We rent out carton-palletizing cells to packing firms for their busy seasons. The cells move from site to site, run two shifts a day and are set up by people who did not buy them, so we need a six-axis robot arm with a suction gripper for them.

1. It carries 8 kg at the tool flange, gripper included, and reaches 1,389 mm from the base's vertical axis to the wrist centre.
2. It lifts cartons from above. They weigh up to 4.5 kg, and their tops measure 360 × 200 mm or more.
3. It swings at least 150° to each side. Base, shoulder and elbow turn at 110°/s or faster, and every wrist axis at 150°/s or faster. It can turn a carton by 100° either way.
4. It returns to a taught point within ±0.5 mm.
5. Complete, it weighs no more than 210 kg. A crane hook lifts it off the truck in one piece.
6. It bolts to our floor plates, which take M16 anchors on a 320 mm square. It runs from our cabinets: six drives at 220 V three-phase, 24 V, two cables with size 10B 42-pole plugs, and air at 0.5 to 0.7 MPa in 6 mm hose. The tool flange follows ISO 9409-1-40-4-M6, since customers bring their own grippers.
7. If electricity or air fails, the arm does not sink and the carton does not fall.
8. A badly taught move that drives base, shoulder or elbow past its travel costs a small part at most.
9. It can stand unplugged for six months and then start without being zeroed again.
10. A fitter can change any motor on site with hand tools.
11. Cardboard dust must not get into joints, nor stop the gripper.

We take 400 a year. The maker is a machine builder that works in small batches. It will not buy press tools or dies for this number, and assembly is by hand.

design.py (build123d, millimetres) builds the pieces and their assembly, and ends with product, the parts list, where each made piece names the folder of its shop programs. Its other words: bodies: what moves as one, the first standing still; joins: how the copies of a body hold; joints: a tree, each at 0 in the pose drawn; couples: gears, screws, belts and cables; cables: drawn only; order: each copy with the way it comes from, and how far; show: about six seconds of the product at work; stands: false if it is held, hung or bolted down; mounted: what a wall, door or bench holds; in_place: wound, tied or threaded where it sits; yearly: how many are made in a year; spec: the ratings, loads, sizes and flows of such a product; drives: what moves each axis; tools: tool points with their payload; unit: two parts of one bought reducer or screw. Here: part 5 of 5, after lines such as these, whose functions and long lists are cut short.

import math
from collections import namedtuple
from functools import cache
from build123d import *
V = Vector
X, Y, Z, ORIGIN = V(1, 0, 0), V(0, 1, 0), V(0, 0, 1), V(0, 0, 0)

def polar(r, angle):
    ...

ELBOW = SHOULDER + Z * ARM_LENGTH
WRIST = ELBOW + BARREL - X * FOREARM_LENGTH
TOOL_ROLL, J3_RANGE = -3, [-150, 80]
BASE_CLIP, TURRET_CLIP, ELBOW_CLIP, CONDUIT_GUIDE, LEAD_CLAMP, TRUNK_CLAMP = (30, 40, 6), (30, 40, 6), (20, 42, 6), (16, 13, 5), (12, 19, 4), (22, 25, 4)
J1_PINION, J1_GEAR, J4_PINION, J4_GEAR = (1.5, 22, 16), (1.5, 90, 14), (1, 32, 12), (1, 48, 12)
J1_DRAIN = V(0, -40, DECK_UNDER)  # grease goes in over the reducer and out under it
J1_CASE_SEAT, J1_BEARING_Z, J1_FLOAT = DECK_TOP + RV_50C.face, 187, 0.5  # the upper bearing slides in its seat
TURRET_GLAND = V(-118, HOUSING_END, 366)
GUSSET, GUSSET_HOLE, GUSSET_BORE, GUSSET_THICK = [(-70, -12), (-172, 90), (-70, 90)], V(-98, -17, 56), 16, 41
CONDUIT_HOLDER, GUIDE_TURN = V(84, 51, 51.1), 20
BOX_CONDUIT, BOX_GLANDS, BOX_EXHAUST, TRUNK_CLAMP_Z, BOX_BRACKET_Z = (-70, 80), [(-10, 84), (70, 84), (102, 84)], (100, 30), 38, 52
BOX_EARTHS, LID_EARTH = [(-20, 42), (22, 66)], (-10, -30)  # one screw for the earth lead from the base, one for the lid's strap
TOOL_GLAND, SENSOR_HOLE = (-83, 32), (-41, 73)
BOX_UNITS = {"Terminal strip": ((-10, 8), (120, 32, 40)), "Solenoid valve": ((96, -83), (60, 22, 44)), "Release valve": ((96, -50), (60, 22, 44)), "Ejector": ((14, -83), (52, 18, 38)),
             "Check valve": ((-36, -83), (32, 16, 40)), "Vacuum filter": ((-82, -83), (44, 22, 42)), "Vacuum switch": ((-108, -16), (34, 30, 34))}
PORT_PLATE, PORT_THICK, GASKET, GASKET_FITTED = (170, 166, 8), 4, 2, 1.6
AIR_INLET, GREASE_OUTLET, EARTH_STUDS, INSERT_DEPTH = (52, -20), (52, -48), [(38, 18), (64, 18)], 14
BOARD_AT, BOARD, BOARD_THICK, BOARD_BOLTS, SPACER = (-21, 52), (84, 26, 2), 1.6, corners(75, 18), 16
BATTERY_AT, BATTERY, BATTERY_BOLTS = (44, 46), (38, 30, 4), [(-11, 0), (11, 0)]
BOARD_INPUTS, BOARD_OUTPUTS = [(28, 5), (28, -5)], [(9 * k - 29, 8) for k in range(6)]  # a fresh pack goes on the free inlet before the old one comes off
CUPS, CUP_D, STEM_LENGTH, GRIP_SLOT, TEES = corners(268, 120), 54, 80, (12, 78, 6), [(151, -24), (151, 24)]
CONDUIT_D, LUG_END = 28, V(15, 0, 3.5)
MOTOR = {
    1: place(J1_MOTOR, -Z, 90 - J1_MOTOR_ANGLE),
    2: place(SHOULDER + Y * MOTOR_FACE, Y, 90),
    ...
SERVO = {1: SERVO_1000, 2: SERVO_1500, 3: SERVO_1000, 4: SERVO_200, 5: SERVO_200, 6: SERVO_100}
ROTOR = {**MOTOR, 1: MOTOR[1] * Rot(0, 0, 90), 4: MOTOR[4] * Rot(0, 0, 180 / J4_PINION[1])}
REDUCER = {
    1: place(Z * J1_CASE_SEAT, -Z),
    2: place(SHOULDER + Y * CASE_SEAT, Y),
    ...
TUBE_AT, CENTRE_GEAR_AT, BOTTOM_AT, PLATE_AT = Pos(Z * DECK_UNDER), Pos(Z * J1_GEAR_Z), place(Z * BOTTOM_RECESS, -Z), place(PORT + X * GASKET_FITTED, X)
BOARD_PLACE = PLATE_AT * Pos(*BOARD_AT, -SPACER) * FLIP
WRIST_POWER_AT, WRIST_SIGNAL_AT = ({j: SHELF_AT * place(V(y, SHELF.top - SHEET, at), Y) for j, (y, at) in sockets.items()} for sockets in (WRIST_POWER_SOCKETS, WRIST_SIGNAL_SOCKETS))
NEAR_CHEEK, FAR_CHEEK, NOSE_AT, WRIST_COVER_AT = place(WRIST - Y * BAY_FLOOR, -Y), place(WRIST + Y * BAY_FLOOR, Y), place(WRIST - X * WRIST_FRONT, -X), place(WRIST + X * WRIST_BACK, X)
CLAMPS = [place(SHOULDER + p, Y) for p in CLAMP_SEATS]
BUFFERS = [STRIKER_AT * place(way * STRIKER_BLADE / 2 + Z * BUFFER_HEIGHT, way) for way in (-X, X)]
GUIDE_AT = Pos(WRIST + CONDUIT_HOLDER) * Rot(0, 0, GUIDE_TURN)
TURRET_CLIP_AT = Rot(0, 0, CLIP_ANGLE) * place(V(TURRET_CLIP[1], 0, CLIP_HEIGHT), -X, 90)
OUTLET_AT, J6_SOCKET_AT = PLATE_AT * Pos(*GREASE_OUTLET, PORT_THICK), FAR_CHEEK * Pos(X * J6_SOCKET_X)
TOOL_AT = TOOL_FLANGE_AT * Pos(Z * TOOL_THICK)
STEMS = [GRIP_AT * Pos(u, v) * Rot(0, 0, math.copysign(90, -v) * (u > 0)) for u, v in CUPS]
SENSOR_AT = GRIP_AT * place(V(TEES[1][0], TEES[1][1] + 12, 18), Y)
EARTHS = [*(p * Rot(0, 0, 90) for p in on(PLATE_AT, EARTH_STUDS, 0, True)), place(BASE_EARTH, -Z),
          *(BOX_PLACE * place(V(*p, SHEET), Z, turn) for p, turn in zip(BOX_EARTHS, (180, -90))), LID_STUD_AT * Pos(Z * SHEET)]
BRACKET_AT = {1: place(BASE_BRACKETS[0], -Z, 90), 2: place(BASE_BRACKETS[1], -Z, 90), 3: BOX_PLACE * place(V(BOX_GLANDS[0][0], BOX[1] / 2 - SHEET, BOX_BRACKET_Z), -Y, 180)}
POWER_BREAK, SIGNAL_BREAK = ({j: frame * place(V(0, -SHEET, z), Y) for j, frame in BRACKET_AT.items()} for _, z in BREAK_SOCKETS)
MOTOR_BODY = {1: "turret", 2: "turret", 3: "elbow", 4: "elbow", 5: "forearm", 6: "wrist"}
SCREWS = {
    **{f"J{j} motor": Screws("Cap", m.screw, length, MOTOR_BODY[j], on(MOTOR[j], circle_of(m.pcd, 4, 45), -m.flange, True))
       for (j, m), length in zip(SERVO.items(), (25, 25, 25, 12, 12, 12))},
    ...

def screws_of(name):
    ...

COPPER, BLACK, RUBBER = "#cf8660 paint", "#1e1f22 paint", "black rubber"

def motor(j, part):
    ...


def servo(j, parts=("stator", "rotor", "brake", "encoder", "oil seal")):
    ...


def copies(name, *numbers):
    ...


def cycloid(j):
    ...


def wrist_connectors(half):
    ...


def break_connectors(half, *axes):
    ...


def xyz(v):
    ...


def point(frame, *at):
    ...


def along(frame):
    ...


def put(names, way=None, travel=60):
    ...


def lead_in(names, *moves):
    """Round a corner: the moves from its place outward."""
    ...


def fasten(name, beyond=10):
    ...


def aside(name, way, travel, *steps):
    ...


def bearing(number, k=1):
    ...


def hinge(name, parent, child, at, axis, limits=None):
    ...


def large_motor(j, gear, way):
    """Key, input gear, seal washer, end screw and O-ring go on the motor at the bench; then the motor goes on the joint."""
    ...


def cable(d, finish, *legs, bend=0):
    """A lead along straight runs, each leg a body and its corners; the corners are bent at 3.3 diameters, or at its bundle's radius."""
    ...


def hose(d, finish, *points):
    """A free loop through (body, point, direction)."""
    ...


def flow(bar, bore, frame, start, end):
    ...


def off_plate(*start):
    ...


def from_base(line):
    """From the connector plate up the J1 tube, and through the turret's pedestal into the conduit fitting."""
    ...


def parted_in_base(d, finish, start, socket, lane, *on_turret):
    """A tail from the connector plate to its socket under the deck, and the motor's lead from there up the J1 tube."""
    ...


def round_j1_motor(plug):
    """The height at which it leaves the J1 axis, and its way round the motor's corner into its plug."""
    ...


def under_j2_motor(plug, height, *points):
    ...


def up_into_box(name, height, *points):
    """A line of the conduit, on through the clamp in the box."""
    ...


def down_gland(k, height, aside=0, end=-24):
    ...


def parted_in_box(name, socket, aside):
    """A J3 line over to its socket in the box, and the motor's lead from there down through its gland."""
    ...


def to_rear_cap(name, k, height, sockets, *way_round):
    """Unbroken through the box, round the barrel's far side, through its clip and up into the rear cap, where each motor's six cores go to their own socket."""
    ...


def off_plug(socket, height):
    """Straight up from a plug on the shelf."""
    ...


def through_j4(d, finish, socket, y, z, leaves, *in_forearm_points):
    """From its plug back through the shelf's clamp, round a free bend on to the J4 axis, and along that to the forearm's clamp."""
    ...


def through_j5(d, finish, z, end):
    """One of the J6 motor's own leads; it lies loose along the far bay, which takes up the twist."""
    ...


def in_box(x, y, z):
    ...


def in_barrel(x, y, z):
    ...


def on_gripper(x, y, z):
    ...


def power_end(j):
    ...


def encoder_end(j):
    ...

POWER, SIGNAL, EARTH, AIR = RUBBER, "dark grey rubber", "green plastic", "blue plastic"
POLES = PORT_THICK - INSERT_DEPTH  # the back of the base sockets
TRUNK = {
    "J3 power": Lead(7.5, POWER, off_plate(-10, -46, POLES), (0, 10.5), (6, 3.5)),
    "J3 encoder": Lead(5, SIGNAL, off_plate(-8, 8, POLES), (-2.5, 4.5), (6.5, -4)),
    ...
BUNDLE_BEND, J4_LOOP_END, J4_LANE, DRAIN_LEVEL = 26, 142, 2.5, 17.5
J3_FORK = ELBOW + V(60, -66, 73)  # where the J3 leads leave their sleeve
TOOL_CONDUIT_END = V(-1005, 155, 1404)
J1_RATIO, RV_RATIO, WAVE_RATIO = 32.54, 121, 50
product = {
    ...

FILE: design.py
    "bodies": {body: [*names, *(screw for name, group in SCREWS.items() if group.body == body for screw in screws_of(name)),
                      *(part for j in SERVO if MOTOR_BODY[j] == body for part in servo(j, ("stator", "brake", "encoder", "oil seal")))] for body, names in {
        "base": ["Base-1"],
        "turret": ["Turret-1", *copies("Eye bolt", 1, 2), "Rear stop-1", *copies("Stop pad", 1, 2), "Turret clip-1", "Tube seal-1",
                   "Bearing 6810 outer ring-2", "Conduit fitting-1", *cycloid(1), *cycloid(2), "J1 case O-ring-1", "J2 case O-ring-1",
                   *copies("Grease plug", 1, 2), *(f"{name}-{j}" for name in ("Power plug", "Encoder plug", "Motor O-ring", "Input seal") for j in (1, 2))],
        "arm": ["Lower arm-1", "J2 reducer carrier-1", "J3 reducer carrier-1", "J2 carrier O-ring-1", "J3 carrier O-ring-1", *copies("Dowel", 2, 3), *copies("Grease plug", 3, 4),
                "Stop block-1", "Striker-1", *copies("Stop buffer", 1, 2), *copies("Conduit clamp", 1, 2)],
        "elbow": ["Elbow housing-1", "Rear cap-1", *cycloid(3), "J3 case O-ring-1", "Power plug-3", "Encoder plug-3", "Motor O-ring-3", "Input seal-3", *copies("Grease plug", 5, 6, 7),
                  "J4 motor plate-1", "J4 gasket-1", *copies("Dowel", 7, 8), "J4 sleeve-1", "J4 motor O-ring-1", "J4 case O-ring-1", "Circular spline 20-1", "Bearing 6817 outer ring-1", "J4 seal-1",
                  "Socket shelf-1", "Lead clamp-1", "Clamp standoff-1", "Sleeve liner-1", *copies("Sleeve bush", 1, 2), "Elbow clip-1", "Break bracket-3", *copies("Bracket nut", 1, 2),
                  *(name for half in ("socket", "plug") for name in (*wrist_connectors(half), *break_connectors(half, 3))),
                  "Harness grommet-1", *copies("Gusset grommet", 1, 2), "Silencer-1", "Bulkhead nut-2",
                  "Valve box-1", "Box lid-1", "Box grommet-1", "Cable clamp-1", *copies("Earth lug", 4, 5, 6), *copies("Earth nut", 1, 2, 3), "Earth stud-1",
                  *copies("Clinch nut", 1, 2, 3, 4), "Conduit fitting-2", "Conduit nut-1", *copies("Gland", 1, 2, 3, 4), *copies("Gland nut", 1, 2, 3, 4), *(f"{name}-1" for name in BOX_UNITS)],
        "forearm": ["Forearm-1", *copies("Side cover", 1, 2), "J4 shaft-1", "Flexspline 20-1", "Bearing 6817 inner ring-1", "Dowel-4", "J5 motor plate-1", *copies("Slot washer", 1, 2, 3, 4), "Tension block-1",
                    "Timing belt-1", "Bearing cap-1", *copies("Bearing 688 outer ring", 1, 2), "Circular spline 17-1", "Trunnion-1", "Bearing 6806 inner ring-1",
                    "Sleeve seal-1", "J4 output O-ring-1", "J5 seal-1", "Wrist O-ring-1", "Lead clamp-2", "Clamp standoff-2", "J6 socket-1", "J6 plug-1", "Cable bush-1", "Conduit holder-1"],
        "wrist": ["Wrist housing-1", "Wrist nose-1", "Zero plate-1", "Wrist cover-1", "Flexspline 17-1", "Bearing 6806 outer ring-1", "J6 motor plate-1", "Circular spline 17-2", "J6 motor O-ring-1", "Wrist O-ring-2",
                  "J5 wiper-1", "J6 seal-1"],
        "flange": ["Tool flange-1", "Output hub-1", "Flexspline 17-2", *copies("Dowel", 5, 6, 9, 10), "Gripper spacer-1", "Gripper plate-1", *copies("Distributor", 1, 2), "Vacuum sensor-1",
                   *(f"{name}-{k}" for name in ("Cup stem", "Stem nut", "Suction cup") for k in (1, 2, 3, 4))],
        "J1 gear": ["J1 centre gear-1", "J1 input gear-1", *copies("Bearing 6810 inner ring", 1, 2)],
        "J1 rotor": [motor(1, "rotor"), "Key 6x6x25-1", "J1 pinion-1", "Seal washer-1"],
        "J2 rotor": [motor(2, "rotor"), "Key 6x6x25-2", "J2 input gear-1", "Seal washer-2"],
        "J3 rotor": [motor(3, "rotor"), "Key 6x6x25-3", "J3 input gear-1", "Seal washer-3"],
        "J4 input": ["Wave generator 20-1", "J4 gear-1"],
        "J4 rotor": [motor(4, "rotor"), "Key 5x5x18-1", "J4 pinion-1"],
        "J5 input": ["Wave generator 17-1", "Input shaft-1", "Input pulley-1", *copies("Bearing 688 inner ring", 1, 2)],
        "J5 rotor": [motor(5, "rotor"), "Key 5x5x18-2", "Motor pulley-1", "Pulley ring-1"],
        "J6 rotor": [motor(6, "rotor"), "Wave generator 17-2"],
    }.items()},
    "joins": [[a, b, "press"] for b, names in {
        "Base-1": copies("Hole plug", 1, 2, 3, 4),
        "Turret-1": ["Input seal-1", "Input seal-2", "Tube seal-1"],
        "Stop pin-1": ["Stop sleeve-1"],
        "J1 reducer carrier-1": ["Bearing 6810 outer ring-1", "Dowel-1"],
        "J1 input gear-1": ["Bearing 6810 inner ring-1"],
        "J1 centre gear-1": ["Bearing 6810 inner ring-2"],
        "J2 reducer carrier-1": ["Dowel-2"],
        "J3 reducer carrier-1": ["Dowel-3"],
        "Elbow housing-1": ["Input seal-3", "J4 seal-1", "Bearing 6817 outer ring-1", *copies("Gusset grommet", 1, 2), *copies("Dowel", 7, 8)],
        "J4 shaft-1": ["Bearing 6817 inner ring-1", "Dowel-4", "Sleeve seal-1"],
        "J4 motor plate-1": ["J4 sleeve-1"],
        "J4 sleeve-1": copies("Sleeve bush", 1, 2),
        "Cable tube-1": copies("Tube bush", 1, 2),
        "Box lid-1": ["Earth stud-1"],
        "Motor pulley-1": ["Pulley ring-1"],
        "Bearing cap-1": [*copies("Bearing 688 outer ring", 1, 2), "J5 seal-1"],
        "Input shaft-1": ["Input pulley-1", *copies("Bearing 688 inner ring", 1, 2)],
        "Trunnion-1": ["Bearing 6806 inner ring-1", "Cable bush-1"],
        "Tool flange-1": ["Dowel-5"],
        "Output hub-1": ["Dowel-6"],
        "Wrist nose-1": ["J6 seal-1"],
        "Gripper plate-1": copies("Dowel", 9, 10),
        "Valve box-1": [*copies("Clinch nut", 1, 2, 3, 4), "Box grommet-1"],  # the grommet is also held by its bead
        "Distributor-2": ["Vacuum sensor-1"],  # gripped by the port's collet
    }.items() for a in names] + [
        *([name, "Socket shelf-1", "snap"] for name in wrist_connectors("socket")),
        *([name, f"Break bracket-{j}", "snap"] for j in BRACKET_AT for name in break_connectors("socket", j)),
        ["Zero plate-1", "Wrist nose-1", "glue"],
        ["J5 wiper-1", "Wrist housing-1", "glue"],
    ],
    # The ranges are the controller's. J1 to J3 meet a hard stop about 2 degrees beyond them; J4 to J6 have none.
    # They are those of the bare arm. With this gripper and its conduit the cell sets soft limits of J4 +-100, J5 +-125 and J6 +-120.
    "joints": [
        hinge("J1", "base", "turret", Z * J1_CASE_SEAT, Z, [-170, 170]),
        hinge("J2", "turret", "arm", REDUCER[2].position, -Y, [-85, 120]),
        hinge("J3", "arm", "elbow", REDUCER[3].position, -Y, J3_RANGE),
        hinge("J4", "elbow", "forearm", REDUCER[4].position, -X, [-180, 180]),
        hinge("J5", "forearm", "wrist", WRIST, -Y, [-135, 135]),
        hinge("J6", "wrist", "flange", REDUCER[6].position, -X, [-360, 360]),
        hinge("J1 gear", "turret", "J1 gear", Z * J1_BEARING_Z, Z),
        hinge("J4 input", "elbow", "J4 input", REDUCER[4].position, -X),
        hinge("J5 input", "forearm", "J5 input", NEAR_CHEEK.position, -Y),
        *[hinge(f"J{j} rotor", MOTOR_BODY[j], f"J{j} rotor", MOTOR[j].position, axis) for j, axis in zip(SERVO, (Z, -Y, -Y, -X, -Y, -X))],
    ],
    "couples": [
        {"follows": "J1 gear", "drive": "J1", "ratio": -J1_RATIO, "between": ["J1 input gear-1", "J1 reducer carrier-1"], "unit": True},
        {"follows": "J1 rotor", "drive": "J1 gear", "ratio": -J1_GEAR[1] / J1_PINION[1], "between": ["J1 pinion-1", "J1 centre gear-1"]},
        {"follows": "J2 rotor", "drive": "J2", "ratio": RV_RATIO, "between": ["J2 input gear-1", "J2 reducer carrier-1"], "unit": True},
        {"follows": "J3 rotor", "drive": "J3", "ratio": -RV_RATIO, "between": ["J3 input gear-1", "J3 reducer carrier-1"], "unit": True},
        {"follows": "J4 input", "drive": "J4", "ratio": -WAVE_RATIO, "between": ["Wave generator 20-1", "Flexspline 20-1"], "unit": True},
        {"follows": "J4 rotor", "drive": "J4 input", "ratio": -J4_GEAR[1] / J4_PINION[1], "between": ["J4 pinion-1", "J4 gear-1"]},
        {"follows": "J5 input", "drive": "J5", "ratio": -WAVE_RATIO, "between": ["Wave generator 17-1", "Flexspline 17-1"], "unit": True},
        {"follows": "J5 rotor", "drive": "J5 input", "between": ["Motor pulley-1", "Input pulley-1"], "belt": "Timing belt-1"},
        {"follows": "J6 rotor", "drive": "J6", "ratio": -WAVE_RATIO, "between": ["Wave generator 17-2", "Flexspline 17-2"], "unit": True},
    ],
    # Each rating is the lower of the reducer's and the motor's through its gearing.
    # At full speed the large motors turn up to 2900 a minute, the small ones up to 3800.
    "drives": [{"joint": f"J{j}", "by": servo(j, ("stator", "rotor")), "rated": rated, "peak": peak, "speed": speed, "brake": True}
               for j, (rated, peak, speed) in zip(SERVO, ((425, 1225, 130), (580, 1500, 130), (167, 412, 130), (33, 73, 270), (21, 44, 170), (11, 33, 455)))],
    "tools": [{"on": "Tool flange-1", "at": xyz(TOOL_AT.position), "payload_kg": 8}],
    # Supply, all from the control cabinet, which holds the fuses, and whose two-channel stop circuit drops the drives' contactors and the brakes' 24 V:
    #   220 V three-phase from six servo drives, through the lower, male base socket, with earth. Rated / peak current:
    #     J1 and J3 4 / 12 A, J2 6 / 18 A on 1.5 mm2 and two poles a phase; J4 and J5 1.6 / 5 A, J6 1 / 3 A on 0.5 mm2.
    #   Earth, 2.5 mm2: from the power socket to the connector plate and to the base; from the plate by a lead of its own to the valve box, and by a strap on to its lid.
    #     A core goes to each motor's frame, and so to the casting that carries it.
    #   24 V 3.5 A for the six brakes, a relay output each, on a pair in each motor's power lead.
    #   5 V 0.15 A and a serial pair from each drive to its encoder, through the upper, female base socket.
    #   3.6 V under 1 mA from the battery pack through the battery board, by a pair of its own to each of the six encoders.
    #   24 V 0.3 A for the suction and release valves (two outputs) and the vacuum switch and the gripper's vacuum sensor (two inputs), on the box's terminals.
    # Power and encoders have separate screened robot cables, rated for +-360 degrees of twist a metre, of thin-wall ETFE cores: 1.9 across at 1.5 mm2, 1.25 at 0.5, 0.9 at 0.2.
    # A motor takes 6 cores (three phases, earth, and a brake pair one size thinner), and so does an encoder (5 V, serial and back-up pairs).
    # J1 to J3 have two cables each; the wrist has two of 18 cores, which end in three sockets each in the rear cap.
    # Twist of the shortest lead between its clamps: J1 +-170 degrees over 590 mm (290 a metre), J4 +-180 over 520 (345 a metre).
    # Every loom is finished and tested before it goes in. The main loom is threaded from the base upward, large socket first and air hose last;
    # each motor's leads are threaded from the motor by their slim plugs. Conduit, fittings, glands, grommets and clips close round them afterwards.
    "cables": [
        *parted_in_base(7.5, POWER, (4, -46), POWER_BREAK[1], (8, 6.5), *round_j1_motor(power_end(1))),  # J1 power and brake
        *parted_in_base(5, SIGNAL, (4, 8), SIGNAL_BREAK[1], (11, -2), *round_j1_motor(encoder_end(1))),  # J1 encoder
        *parted_in_base(7.5, POWER, (-38, -46), POWER_BREAK[2], (4, -9), *under_j2_motor(power_end(2), 318, (-70, -45, 326), (-128, -66, 378))),  # J2 power and brake
        *parted_in_base(5, SIGNAL, (-38, 8), SIGNAL_BREAK[2], (-5, -10), *under_j2_motor(encoder_end(2), 312, (-60, -62, 316), (-112, -84, 392))),  # J2 encoder
        *[from_base(line) for line in TRUNK.values()],
        cable(8, "white plastic", ("base", J1_DRAIN - Z * 12, *((x, y, DRAIN_LEVEL) for x, y in ((0, J1_DRAIN.Y), (110, GREASE_OUTLET[0]), (170, GREASE_OUTLET[0]))),
                                   point(OUTLET_AT, -Z * 36), point(OUTLET_AT, -Z * 6))),  # J1 grease drain
        cable(3.5, EARTH, ("base", point(PLATE_AT, 10, -34, POLES), point(PLATE_AT, 10, -34, -28), *(point(EARTHS[0], LUG_END + V(u, 0, z)) for u, z in ((16, 24.5), (16, 0), (0, 0))))),  # earth, socket to plate
        cable(3.5, EARTH, ("base", *off_plate(-46, -34, POLES), (150, -64, 62), (60, -92, 68), (112, -30, 68), point(EARTHS[2], LUG_END + X * 44), point(EARTHS[2], LUG_END))),  # earth, socket to base
        up_into_box("earth", 62, in_box(-62, BOX_EARTHS[0][1], 62), point(EARTHS[3], LUG_END + X * 20), point(EARTHS[3], LUG_END)),
        cable(3.5, EARTH, ("elbow", point(EARTHS[4], LUG_END), point(EARTHS[4], LUG_END + X * 16), in_box(22, 35, 70), in_box(-40, 30, 80),
                           point(EARTHS[5], LUG_END + X * 16), point(EARTHS[5], LUG_END))),  # earth, box to lid
        *[cable(1.6, finish, ("base", point(PLATE_AT, BATTERY_AT[0] - BATTERY[0] / 2, BATTERY_AT[1], -SPACER - z), *(point(BOARD_PLACE, BOARD_INPUTS[0][0] + u, BOARD_INPUTS[0][1], h) for h in (z, BOARD_THICK))))
          for finish, u, z in (("red plastic", -1.25, 27), ("black plastic", 1.25, 23))],  # battery, plus and minus
        *[cable(2, "red plastic", ("base", point(BOARD_PLACE, u, v, BOARD_THICK), point(BOARD_PLACE, u, v, 18), point(PLATE_AT, 8 * k - 44, 26, -SPACER - 18), point(PLATE_AT, 8 * k - 44, 26, POLES)))
          for k, (u, v) in enumerate(BOARD_OUTPUTS)],  # back-up pairs
        hose(CONDUIT_D, RUBBER, ("turret", TURRET_GLAND + Y * 26, Y), ("turret", (-200, 190, 425), (-0.6, 0.3, 0.75)), ("arm", (-178, 198, 545), (0.2, 0, 1)),
             ("arm", point(CLAMPS[0], 0, 12, CONDUIT_D / 2 + 3), Z), ("arm", point(CLAMPS[1], 0, -12, CONDUIT_D / 2 + 3), Z), ("arm", (-225, 192, 1000), (-0.65, -0.05, 0.75)),
             ("elbow", (-312, 168, 1135), (-0.15, -0.45, 1)), ("elbow", (-296, 114, 1225), (0.25, -0.75, 1)), ("elbow", in_box(*BOX_CONDUIT, -26), Z)),  # arm conduit
        *parted_in_box("J3 power", POWER_BREAK[3], 2.5),
        *parted_in_box("J3 encoder", SIGNAL_BREAK[3], -4),
        *to_rear_cap("wrist power", 0, 87, WRIST_POWER_AT),
        *to_rear_cap("wrist encoders", 1, 96, WRIST_SIGNAL_AT, (110, -42)),
        up_into_box("valves and sensors", 80, in_box(-62, 8, 80), in_box(-62, 8, 41)),
        up_into_box("air", 96, in_box(112, 56, 96), in_box(120, 6, TOOL_GLAND[1]), in_box(120, -39, TOOL_GLAND[1])),
        cable(6, AIR, ("elbow", in_box(120, -61, TOOL_GLAND[1]), in_box(120, -72, TOOL_GLAND[1]))),  # supply, on to the suction valve
        *[cable(6, AIR, ("elbow", in_box(x0, *TOOL_GLAND), in_box(x1, *TOOL_GLAND))) for x0, x1 in ((66, 40), (-12, -20), (-52, -60), (-104, -150))],  # valve, ejector, check valve, filter, gland
        cable(6, AIR, ("elbow", *(in_box(*p, TOOL_GLAND[1]) for p in ((66, -50), (-44, -50), (-44, -75))))),  # blow-off
        cable(8, AIR, ("elbow", in_box(26, -83, 48), in_box(26, -83, 80), in_box(*BOX_EXHAUST, 80), in_box(*BOX_EXHAUST, 6))),  # exhaust, out of the box
        cable(4, AIR, ("elbow", in_box(-68, -72, 22), in_box(-68, -22, 22), in_box(-91, -22, 22))),  # vacuum to its switch
        cable(3, SIGNAL, ("elbow", in_box(26, -1, 41), in_box(26, -1, 58), in_box(62, -83, 58), in_box(94, -83, 58))),  # suction valve's coil
        cable(3, SIGNAL, ("elbow", in_box(42, -1, 41), in_box(42, -1, 58), in_box(72, -50, 58), in_box(94, -50, 58))),  # release valve's coil
        cable(3, SIGNAL, ("elbow", in_box(-70, -4, 14), in_box(-91, -4, 14))),  # vacuum switch
        cable(2, SIGNAL, ("elbow", in_box(-54, -1, 41), in_box(-54, -1, 56), in_box(-110, *SENSOR_HOLE), in_box(-152, *SENSOR_HOLE), in_box(-158, -78, 68), in_box(-160, -83, 43))),  # gripper signal
        cable(13, RUBBER, ("elbow", *down_gland(0, -20, end=-36), in_barrel(-84, 94, 0), ELBOW + V(GUSSET_HOLE.X, 88, GUSSET_HOLE.Z),
                           ELBOW + GUSSET_HOLE - Y * 42, in_barrel(-45, -68, -76), J3_FORK)),  # sleeve with the two J3 leads
        cable(7.5, POWER, ("elbow", J3_FORK, J3_FORK + V(60, -8, -3), power_end(3) + X * 30, power_end(3))),  # J3 power and brake
        cable(5, SIGNAL, ("elbow", J3_FORK, J3_FORK + V(30, -6, 0), encoder_end(3) + X * 22, encoder_end(3))),  # J3 encoder
        cable(5, POWER, ("elbow", *off_plug(WRIST_POWER_AT[4], power_end(4).Z), power_end(4) - Y * 30, power_end(4))),  # J4 power and brake
        cable(4.5, SIGNAL, ("elbow", *off_plug(WRIST_SIGNAL_AT[4], encoder_end(4).Z), encoder_end(4) - Y * 25, encoder_end(4))),  # J4 encoder
        through_j4(5, POWER, WRIST_POWER_AT[5], -J4_LANE, J4_LANE, 296, power_end(5) + X * 14, power_end(5)),  # J5 power and brake
        through_j4(4.5, SIGNAL, WRIST_SIGNAL_AT[5], -J4_LANE, -J4_LANE, 292, encoder_end(5) + X * 18, encoder_end(5)),  # J5 encoder
        through_j4(5, POWER, WRIST_POWER_AT[6], J4_LANE, J4_LANE, 294, *(point(J6_SOCKET_AT, -7, -4, z) for z in (-6, 0))),  # J6 power and brake, to its socket
        through_j4(4.5, SIGNAL, WRIST_SIGNAL_AT[6], J4_LANE, -J4_LANE, 294, *(point(J6_SOCKET_AT, -7, 4, z) for z in (-6, 0))),  # J6 encoder, to its socket
        through_j5(5, POWER, -4, power_end(6)),
        through_j5(4.5, SIGNAL, 4, encoder_end(6)),
        # The gripper's conduit swings out on the far side: 700 lie between gland and eye, of which J4 takes 475 at +100 degrees and 575 at +180.
        hose(13, RUBBER, ("elbow", in_box(-150, *TOOL_GLAND), -X), ("elbow", in_box(-166, *TOOL_GLAND), -X), ("elbow", (-420, -67, 1343), (-1, 1, 0.25)), ("elbow", (-432, -24, 1348), (0.15, 1, 0.05)),
             ("elbow", (-400, 110, 1330), (0.15, 1, -0.22)), ("elbow", (-410, 180, 1308), (-0.6, 1, -0.4)), ("elbow", (-480, 208, 1281), (-1, -0.1, -0.25)),
             ("forearm", (-615, 128, 1272), (-0.75, -0.65, 0.03)), ("forearm", point(GUIDE_AT, Z * CONDUIT_GUIDE[1]), polar(-1, GUIDE_TURN)),
             ("forearm", (-800, 38, 1340), (0, 0.2, 1)), ("forearm", (-732, 72, 1408), (1, 0.5, 0.45)),
             ("forearm", (-682, 124, 1430), (0, 1, 0.1)), ("wrist", (-790, 168, 1435), -X), ("flange", TOOL_CONDUIT_END, (-1, -0.05, -0.35))),
        hose(6, RUBBER, ("flange", TOOL_CONDUIT_END, (-1, -0.05, -0.35)), ("flange", (-1043, 148, 1340), -Z), ("flange", on_gripper(TEES[0][0], TEES[0][1] - 12, 18), -Z)),  # vacuum to the gripper
        cable(2, SIGNAL, ("flange", TOOL_CONDUIT_END, (-1095, 160, 1411), on_gripper(156, -70, 40), on_gripper(160, TEES[0][1], 30), on_gripper(160, 70, 36), point(SENSOR_AT, Z * 34), point(SENSOR_AT, Z * 16))),  # gripper signal
        cable(6, RUBBER, ("flange", on_gripper(TEES[0][0], TEES[0][1] + 12, 18), on_gripper(TEES[1][0], TEES[1][1] - 12, 18))),  # between the distributors
        *[cable(6, RUBBER, ("flange", on_gripper(u - 12, v, 30), on_gripper(u - 32, v, 30), on_gripper(-30, 2.7 * v, 62), point(stem, 50, 0, STEM_LENGTH - 7), point(stem, 14, 0, STEM_LENGTH - 7)))
          for (u, v), stem in zip(TEES, (STEMS[2], STEMS[1]))],  # near cups
        *[hose(6, RUBBER, ("flange", on_gripper(u, v, 40), -X), ("flange", point(stem, 14, 0, STEM_LENGTH - 7), point(stem, -X) - stem.position)) for (u, v), stem in zip(TEES, (STEMS[3], STEMS[0]))],  # far cups
    ],
    "order": [
        put("Base-1"), put(copies("Hole plug", 1, 2, 3, 4), Z, 140),
        *aside("turret", Z, 200,
               put("Turret-1"), put(["Input seal-1", "Tube seal-1"], Z, 400), put("Input seal-2", -Y), put(copies("Eye bolt", 1, 2), Z), put("Conduit fitting-1", Y, 140),
               lead_in(["Turret clip-1"], along(TURRET_CLIP_AT) * 10, Z * 340), put("Stop pad-1", Y), fasten("front pad", 20),
               *aside("J1 reducer", -Z, 120,
                      put([*cycloid(1), "J1 reducer carrier-1"]), put(bearing(6810), Z), put("J1 input gear-1", Z), put("J1 centre gear-1", Z), fasten("centre gear"), put(bearing(6810, 2), Z),
                      put("J1 case O-ring-1", Z), put(["J1 carrier O-ring-1", "Dowel-1"], -Z)),
               fasten("J1 case")),
        fasten("J1 carrier", 60),
        *aside("cable tube", -Z, 250, put("Cable tube-1"), put("Tube O-ring-1", Z, 170), put("Tube bush-1", -Z), put("Tube liner-1", Z, 170), put("Tube bush-2", Z)), fasten("cable tube", 70),
        put(["Harness clip-1", "Earth lug-3", "Drain fitting-1", *copies("Break bracket", 1, 2)], -Z, 90), fasten("base earth", 80), fasten("base brackets", 80),
        lead_in(break_connectors("socket", 1, 2), X * 12, -Z * 80), lead_in(break_connectors("plug", 1, 2), -X * 14, -Z * 80),
        put("Connector gasket-1", X),
        *aside("connector plate", X, 100,
               put("Connector plate-1"), put(["Base socket-1", "Signal socket-1"], X), fasten("sockets", 30), put(copies("Earth lug", 1, 2), -X), fasten("plate earth"),
               put(["Air inlet-1", "Grease outlet-1"], X), put(["Air inlet nut-1", "Bulkhead nut-1"], -X), put("Grease plug-8", X),
               put(copies("Board spacer", 1, 2, 3, 4), -X), fasten("spacers"), put("Battery board-1", -X), fasten("board"), put("Battery pack-1", -X), fasten("battery")),
        fasten("connector plate"), put("Bottom cover-1", -Z), fasten("bottom cover"),
        put("Stop pin-1", Z), fasten("stop pin", 20), put("Stop sleeve-1", Z),
        put("Grease plug-1", Z, 250), put("Grease plug-2", -Y),
        *large_motor(1, "J1 pinion-1", Z), *aside("rear stop", Y, 60, put("Rear stop-1"), put("Stop pad-2", Z), fasten("rear pad", 20)), fasten("rear stop"),
        *aside("J2 reducer", Y, 200, put([*cycloid(2), "J2 reducer carrier-1"]), put("J2 case O-ring-1", -Y), put(["J2 carrier O-ring-1", "Dowel-2"], Y)), fasten("J2 case", 30),
        *aside("lower arm", Y, 150,
               put("Lower arm-1"), put("Stop block-1", -Y), fasten("stop block"), put("Striker-1", -Y), fasten("striker", 30),
               *(put(f"Stop buffer-{k + 1}", along(p), 20) for k, p in enumerate(BUFFERS)), put(copies("Conduit clamp", 1, 2), Y), fasten("clamps")),
        fasten("J2 carrier", 70),
        *large_motor(2, "J2 input gear-1", -Y),
        *aside("elbow", -Y, 150,
               put("Elbow housing-1"), put("Input seal-3", -Y, 100), put("Grease plug-5", -Z), put([*copies("Grease plug", 6, 7), "Gusset grommet-2"], Y, 100), put("Gusset grommet-1", -Y, 100),
               put("Elbow clip-1", X),
               *aside("J3 reducer", Y, 100, put([*cycloid(3), "J3 reducer carrier-1"]), put("J3 case O-ring-1", -Y), put(["J3 carrier O-ring-1", "Dowel-3"], Y)), fasten("J3 case", 30),
               *aside("J4 reducer", X, 150, put(["Circular spline 20-1", "Flexspline 20-1", "Wave generator 20-1"]), put(["J4 case O-ring-1", "J4 output O-ring-1"], -X)), fasten("J4 case", 70),
               put(bearing(6817), -X), put("J4 seal-1", -X), *aside("J4 shaft", -X, 170, put("J4 shaft-1"), put("Dowel-4", -X), put("Sleeve seal-1", X)), fasten("J4 output", 140),
               put("J4 gear-1", X, 80), fasten("J4 gear", 50),
               put(copies("Dowel", 7, 8), X), put("J4 gasket-1", X),
               *aside("J4 plate", X, 140, put("J4 motor plate-1"), put(["J4 sleeve-1", "J4 motor O-ring-1"], X, 120),
                      put("Sleeve bush-1", -X), put("Sleeve liner-1", X, 120), put("Sleeve bush-2", X)), fasten("J4 plate", 30),
               *aside("J4 motor", X, 80, put(servo(4)), put("Key 5x5x18-1", point(ROTOR[4], X) - ROTOR[4].position, 20), put("J4 pinion-1", -X), fasten("J4 hub")),
               fasten("J4 motor", 110),
               *aside("shelf", X, 130, put("Socket shelf-1"), put("Clamp standoff-1", Z), fasten("shelf clamp", 20), put("Lead clamp-1", Z)), fasten("shelf", 110),
               lead_in(wrist_connectors("socket"), -Z * 12, X * 120), lead_in(wrist_connectors("plug"), Z * 14, X * 10, Z * 80)),
        fasten("J3 carrier", 70), put(copies("Grease plug", 3, 4), Y, 100),
        *large_motor(3, "J3 input gear-1", -Y),
        put("Forearm-1", -X),
        *[lead_in(screws_of("forearm")[k:k + 6], -X * 32, Z * rise) for k, rise in ((0, 100), (6, -100))],
        *aside("forearm clamp", Y, 120, put("Clamp standoff-2"), put("Lead clamp-2", Y)), fasten("forearm clamp"), put("Conduit holder-1", Z),
        *aside("wrist", -X, 140, put("Wrist housing-1"), put("J5 wiper-1", -Y), put("Wrist cover-1", X), fasten("wrist cover")),
        *aside("J5 reducer", -Y, 80,
               put(["Circular spline 17-1", "Flexspline 17-1"]), put("Wrist O-ring-1", -Y),
               # The shaft is pressed in while a tube through the empty seal bore backs the outer bearing's inner ring; the inner bearing is then pressed on by both its rings.
               *aside("J5 input", -Y, 40, put("Bearing cap-1"), put(bearing(688, 2), -Y), *aside("J5 pulley", -Y, 40, put("Input pulley-1"), put("Input shaft-1", -Y)),
                      put("J5 seal-1", Y), put(bearing(688), Y), put("Wave generator 17-1", Y), fasten("J5 shaft end"))),
        fasten("J5 case", 20), fasten("J5 output", 100),
        *aside("tensioner", -Y, 40, put("Tension block-1"), fasten("jack")), fasten("tension block"),
        *aside("J5 motor", -Y, 150,
               put(servo(5)), put("Key 5x5x18-2", X, 20), *aside("motor pulley", -Y, 60, put("Motor pulley-1"), put("Pulley ring-1", -Y)),
               fasten("J5 hub"), put("J5 motor plate-1", -Y), fasten("J5 motor", 110)),
        put(copies("Slot washer", 1, 2, 3, 4), -Y), fasten("J5 plate"),
        {"put": ["Timing belt-1"], "in_place": "wound"},  # slipped on with the motor slid forward, then tensioned by the jack screw
        *aside("J6 motor", -X, 140,
               put(servo(6)), *aside("J6 plate", -X, 60, put("J6 motor plate-1"), put("J6 motor O-ring-1", X)), fasten("J6 motor", 100),
               put("Wave generator 17-2", -X), fasten("J6 shaft end")),
        *aside("trunnion", Y, 60, put("Trunnion-1"), put(bearing(6806), -Y)), fasten("trunnion"), put("Cable bush-1", Y), put(["J6 socket-1", "J6 plug-1"], Y), fasten("J6 socket"),

        *aside("J6 reducer", -X, 60, put(["Circular spline 17-2", "Flexspline 17-2"]), put("Wrist O-ring-2", X)), fasten("J6 case"), *aside("nose", -X, 60, put("Wrist nose-1"), put("J6 seal-1", -X)), fasten("nose", 30),
        put("Zero plate-1", -Y), *aside("output hub", -X, 60, put("Output hub-1"), put("Dowel-6", -X)), fasten("output hub"),
        *aside("tool flange", -X, 60, put("Tool flange-1"), put("Dowel-5", -X)), fasten("tool flange"),
        put("Side cover-1", -Y), fasten("near cover", 20), put("Side cover-2", Y), fasten("far cover", 20),
        *aside("rear cap", X, 130, put("Rear cap-1"), put("Harness grommet-1", -X, 90)), fasten("rear cap", 110),
        *aside("valve box", Z, 80,
               put("Valve box-1"), lead_in(copies("Clinch nut", 1, 4), -Z * 5, -X * 20, Z * 30), lead_in(copies("Clinch nut", 2, 3), -Z * 5, X * 20, Z * 30),
               lead_in([f"{name}-1" for name in BOX_UNITS if name != "Vacuum switch"], Z * 5, -X * 12, Z * 110), lead_in(["Vacuum switch-1"], Z * 5, X * 12, Z * 110), fasten("box units"),
               put(["Conduit fitting-2", *copies("Gland", 1, 2, 3), "Silencer-1"], -Z), put(["Conduit nut-1", *copies("Gland nut", 1, 2, 3), "Bulkhead nut-2"], Z, 110),
               put(["Gland-4", "Box grommet-1"], -X), lead_in(["Gland nut-4"], X * 22, Z * 100),
               put("Cable clamp-1", Z, 90), fasten("trunk clamp"), fasten("box earth"), put(copies("Earth lug", 4, 5), Z, 110), put(copies("Earth nut", 1, 2), Z, 110),
               put("Break bracket-3", Z, 70), fasten("box bracket"), lead_in(copies("Bracket nut", 1, 2), -Y * 10, Z * 60),
               put(break_connectors("socket", 3), Z, 70), lead_in(break_connectors("plug", 3), -Z * 14, X * 30, Z * 90)),
        fasten("box", 110), *aside("lid", Z, 60, put("Box lid-1"), put("Earth stud-1", Z), put("Earth lug-6", -Z), put("Earth nut-3", -Z)), fasten("lid"),
        put("Gripper spacer-1", -X),
        *aside("gripper", -X, 60,
               put("Gripper plate-1"), put(copies("Dowel", 9, 10), X), put(copies("Distributor", 1, 2), -X), put("Vacuum sensor-1", along(SENSOR_AT), 20),
               put(copies("Cup stem", 1, 2, 3, 4), -X), put(copies("Stem nut", 1, 2, 3, 4), X), put(copies("Suction cup", 1, 2, 3, 4), -X)),
        fasten("gripper"),
    ],
    "show": [{"move": dict(zip(("J1", "J2", "J3", "J4", "J5", "J6"), pose)), "seconds": seconds} for *pose, seconds in (
        (-25, 10, 5, 0, 75, -25, 1.0), (-25, 22, 17, 0, 51, -25, 0.6), (-25, 10, 0, 0, 80, -25, 0.6), (95, 20, -5, 0, 75, 95, 1.2), (95, 48, 12, 0, 30, 95, 0.8),
        (95, 0, -15, 90, -65, 0, 1.0), (0, 0, 0, 0, 0, 0, 1.0))],
    "stands": False,
    "mounted": ["Base-1"],
    "spec": {
        "grams": 187000,
        "mates": [["Tool flange-1", "PCD 40"]],
        # The air goes inlet, suction valve, ejector, silencer; the vacuum goes ejector, check valve, filter, distributors, cups.
        # Without 24 V the suction valve is open, and without air the check valve holds the vacuum: only a pulse on the release valve lets the load go.
        "flows": [flow(6, 4, PLATE_AT * Pos(*AIR_INLET, PORT_THICK), Z * 14, -Z * 8), flow(-0.6, 2, STEMS[0], Z * (STEM_LENGTH + 28), V(13, 0, STEM_LENGTH - 7))],
    },
}
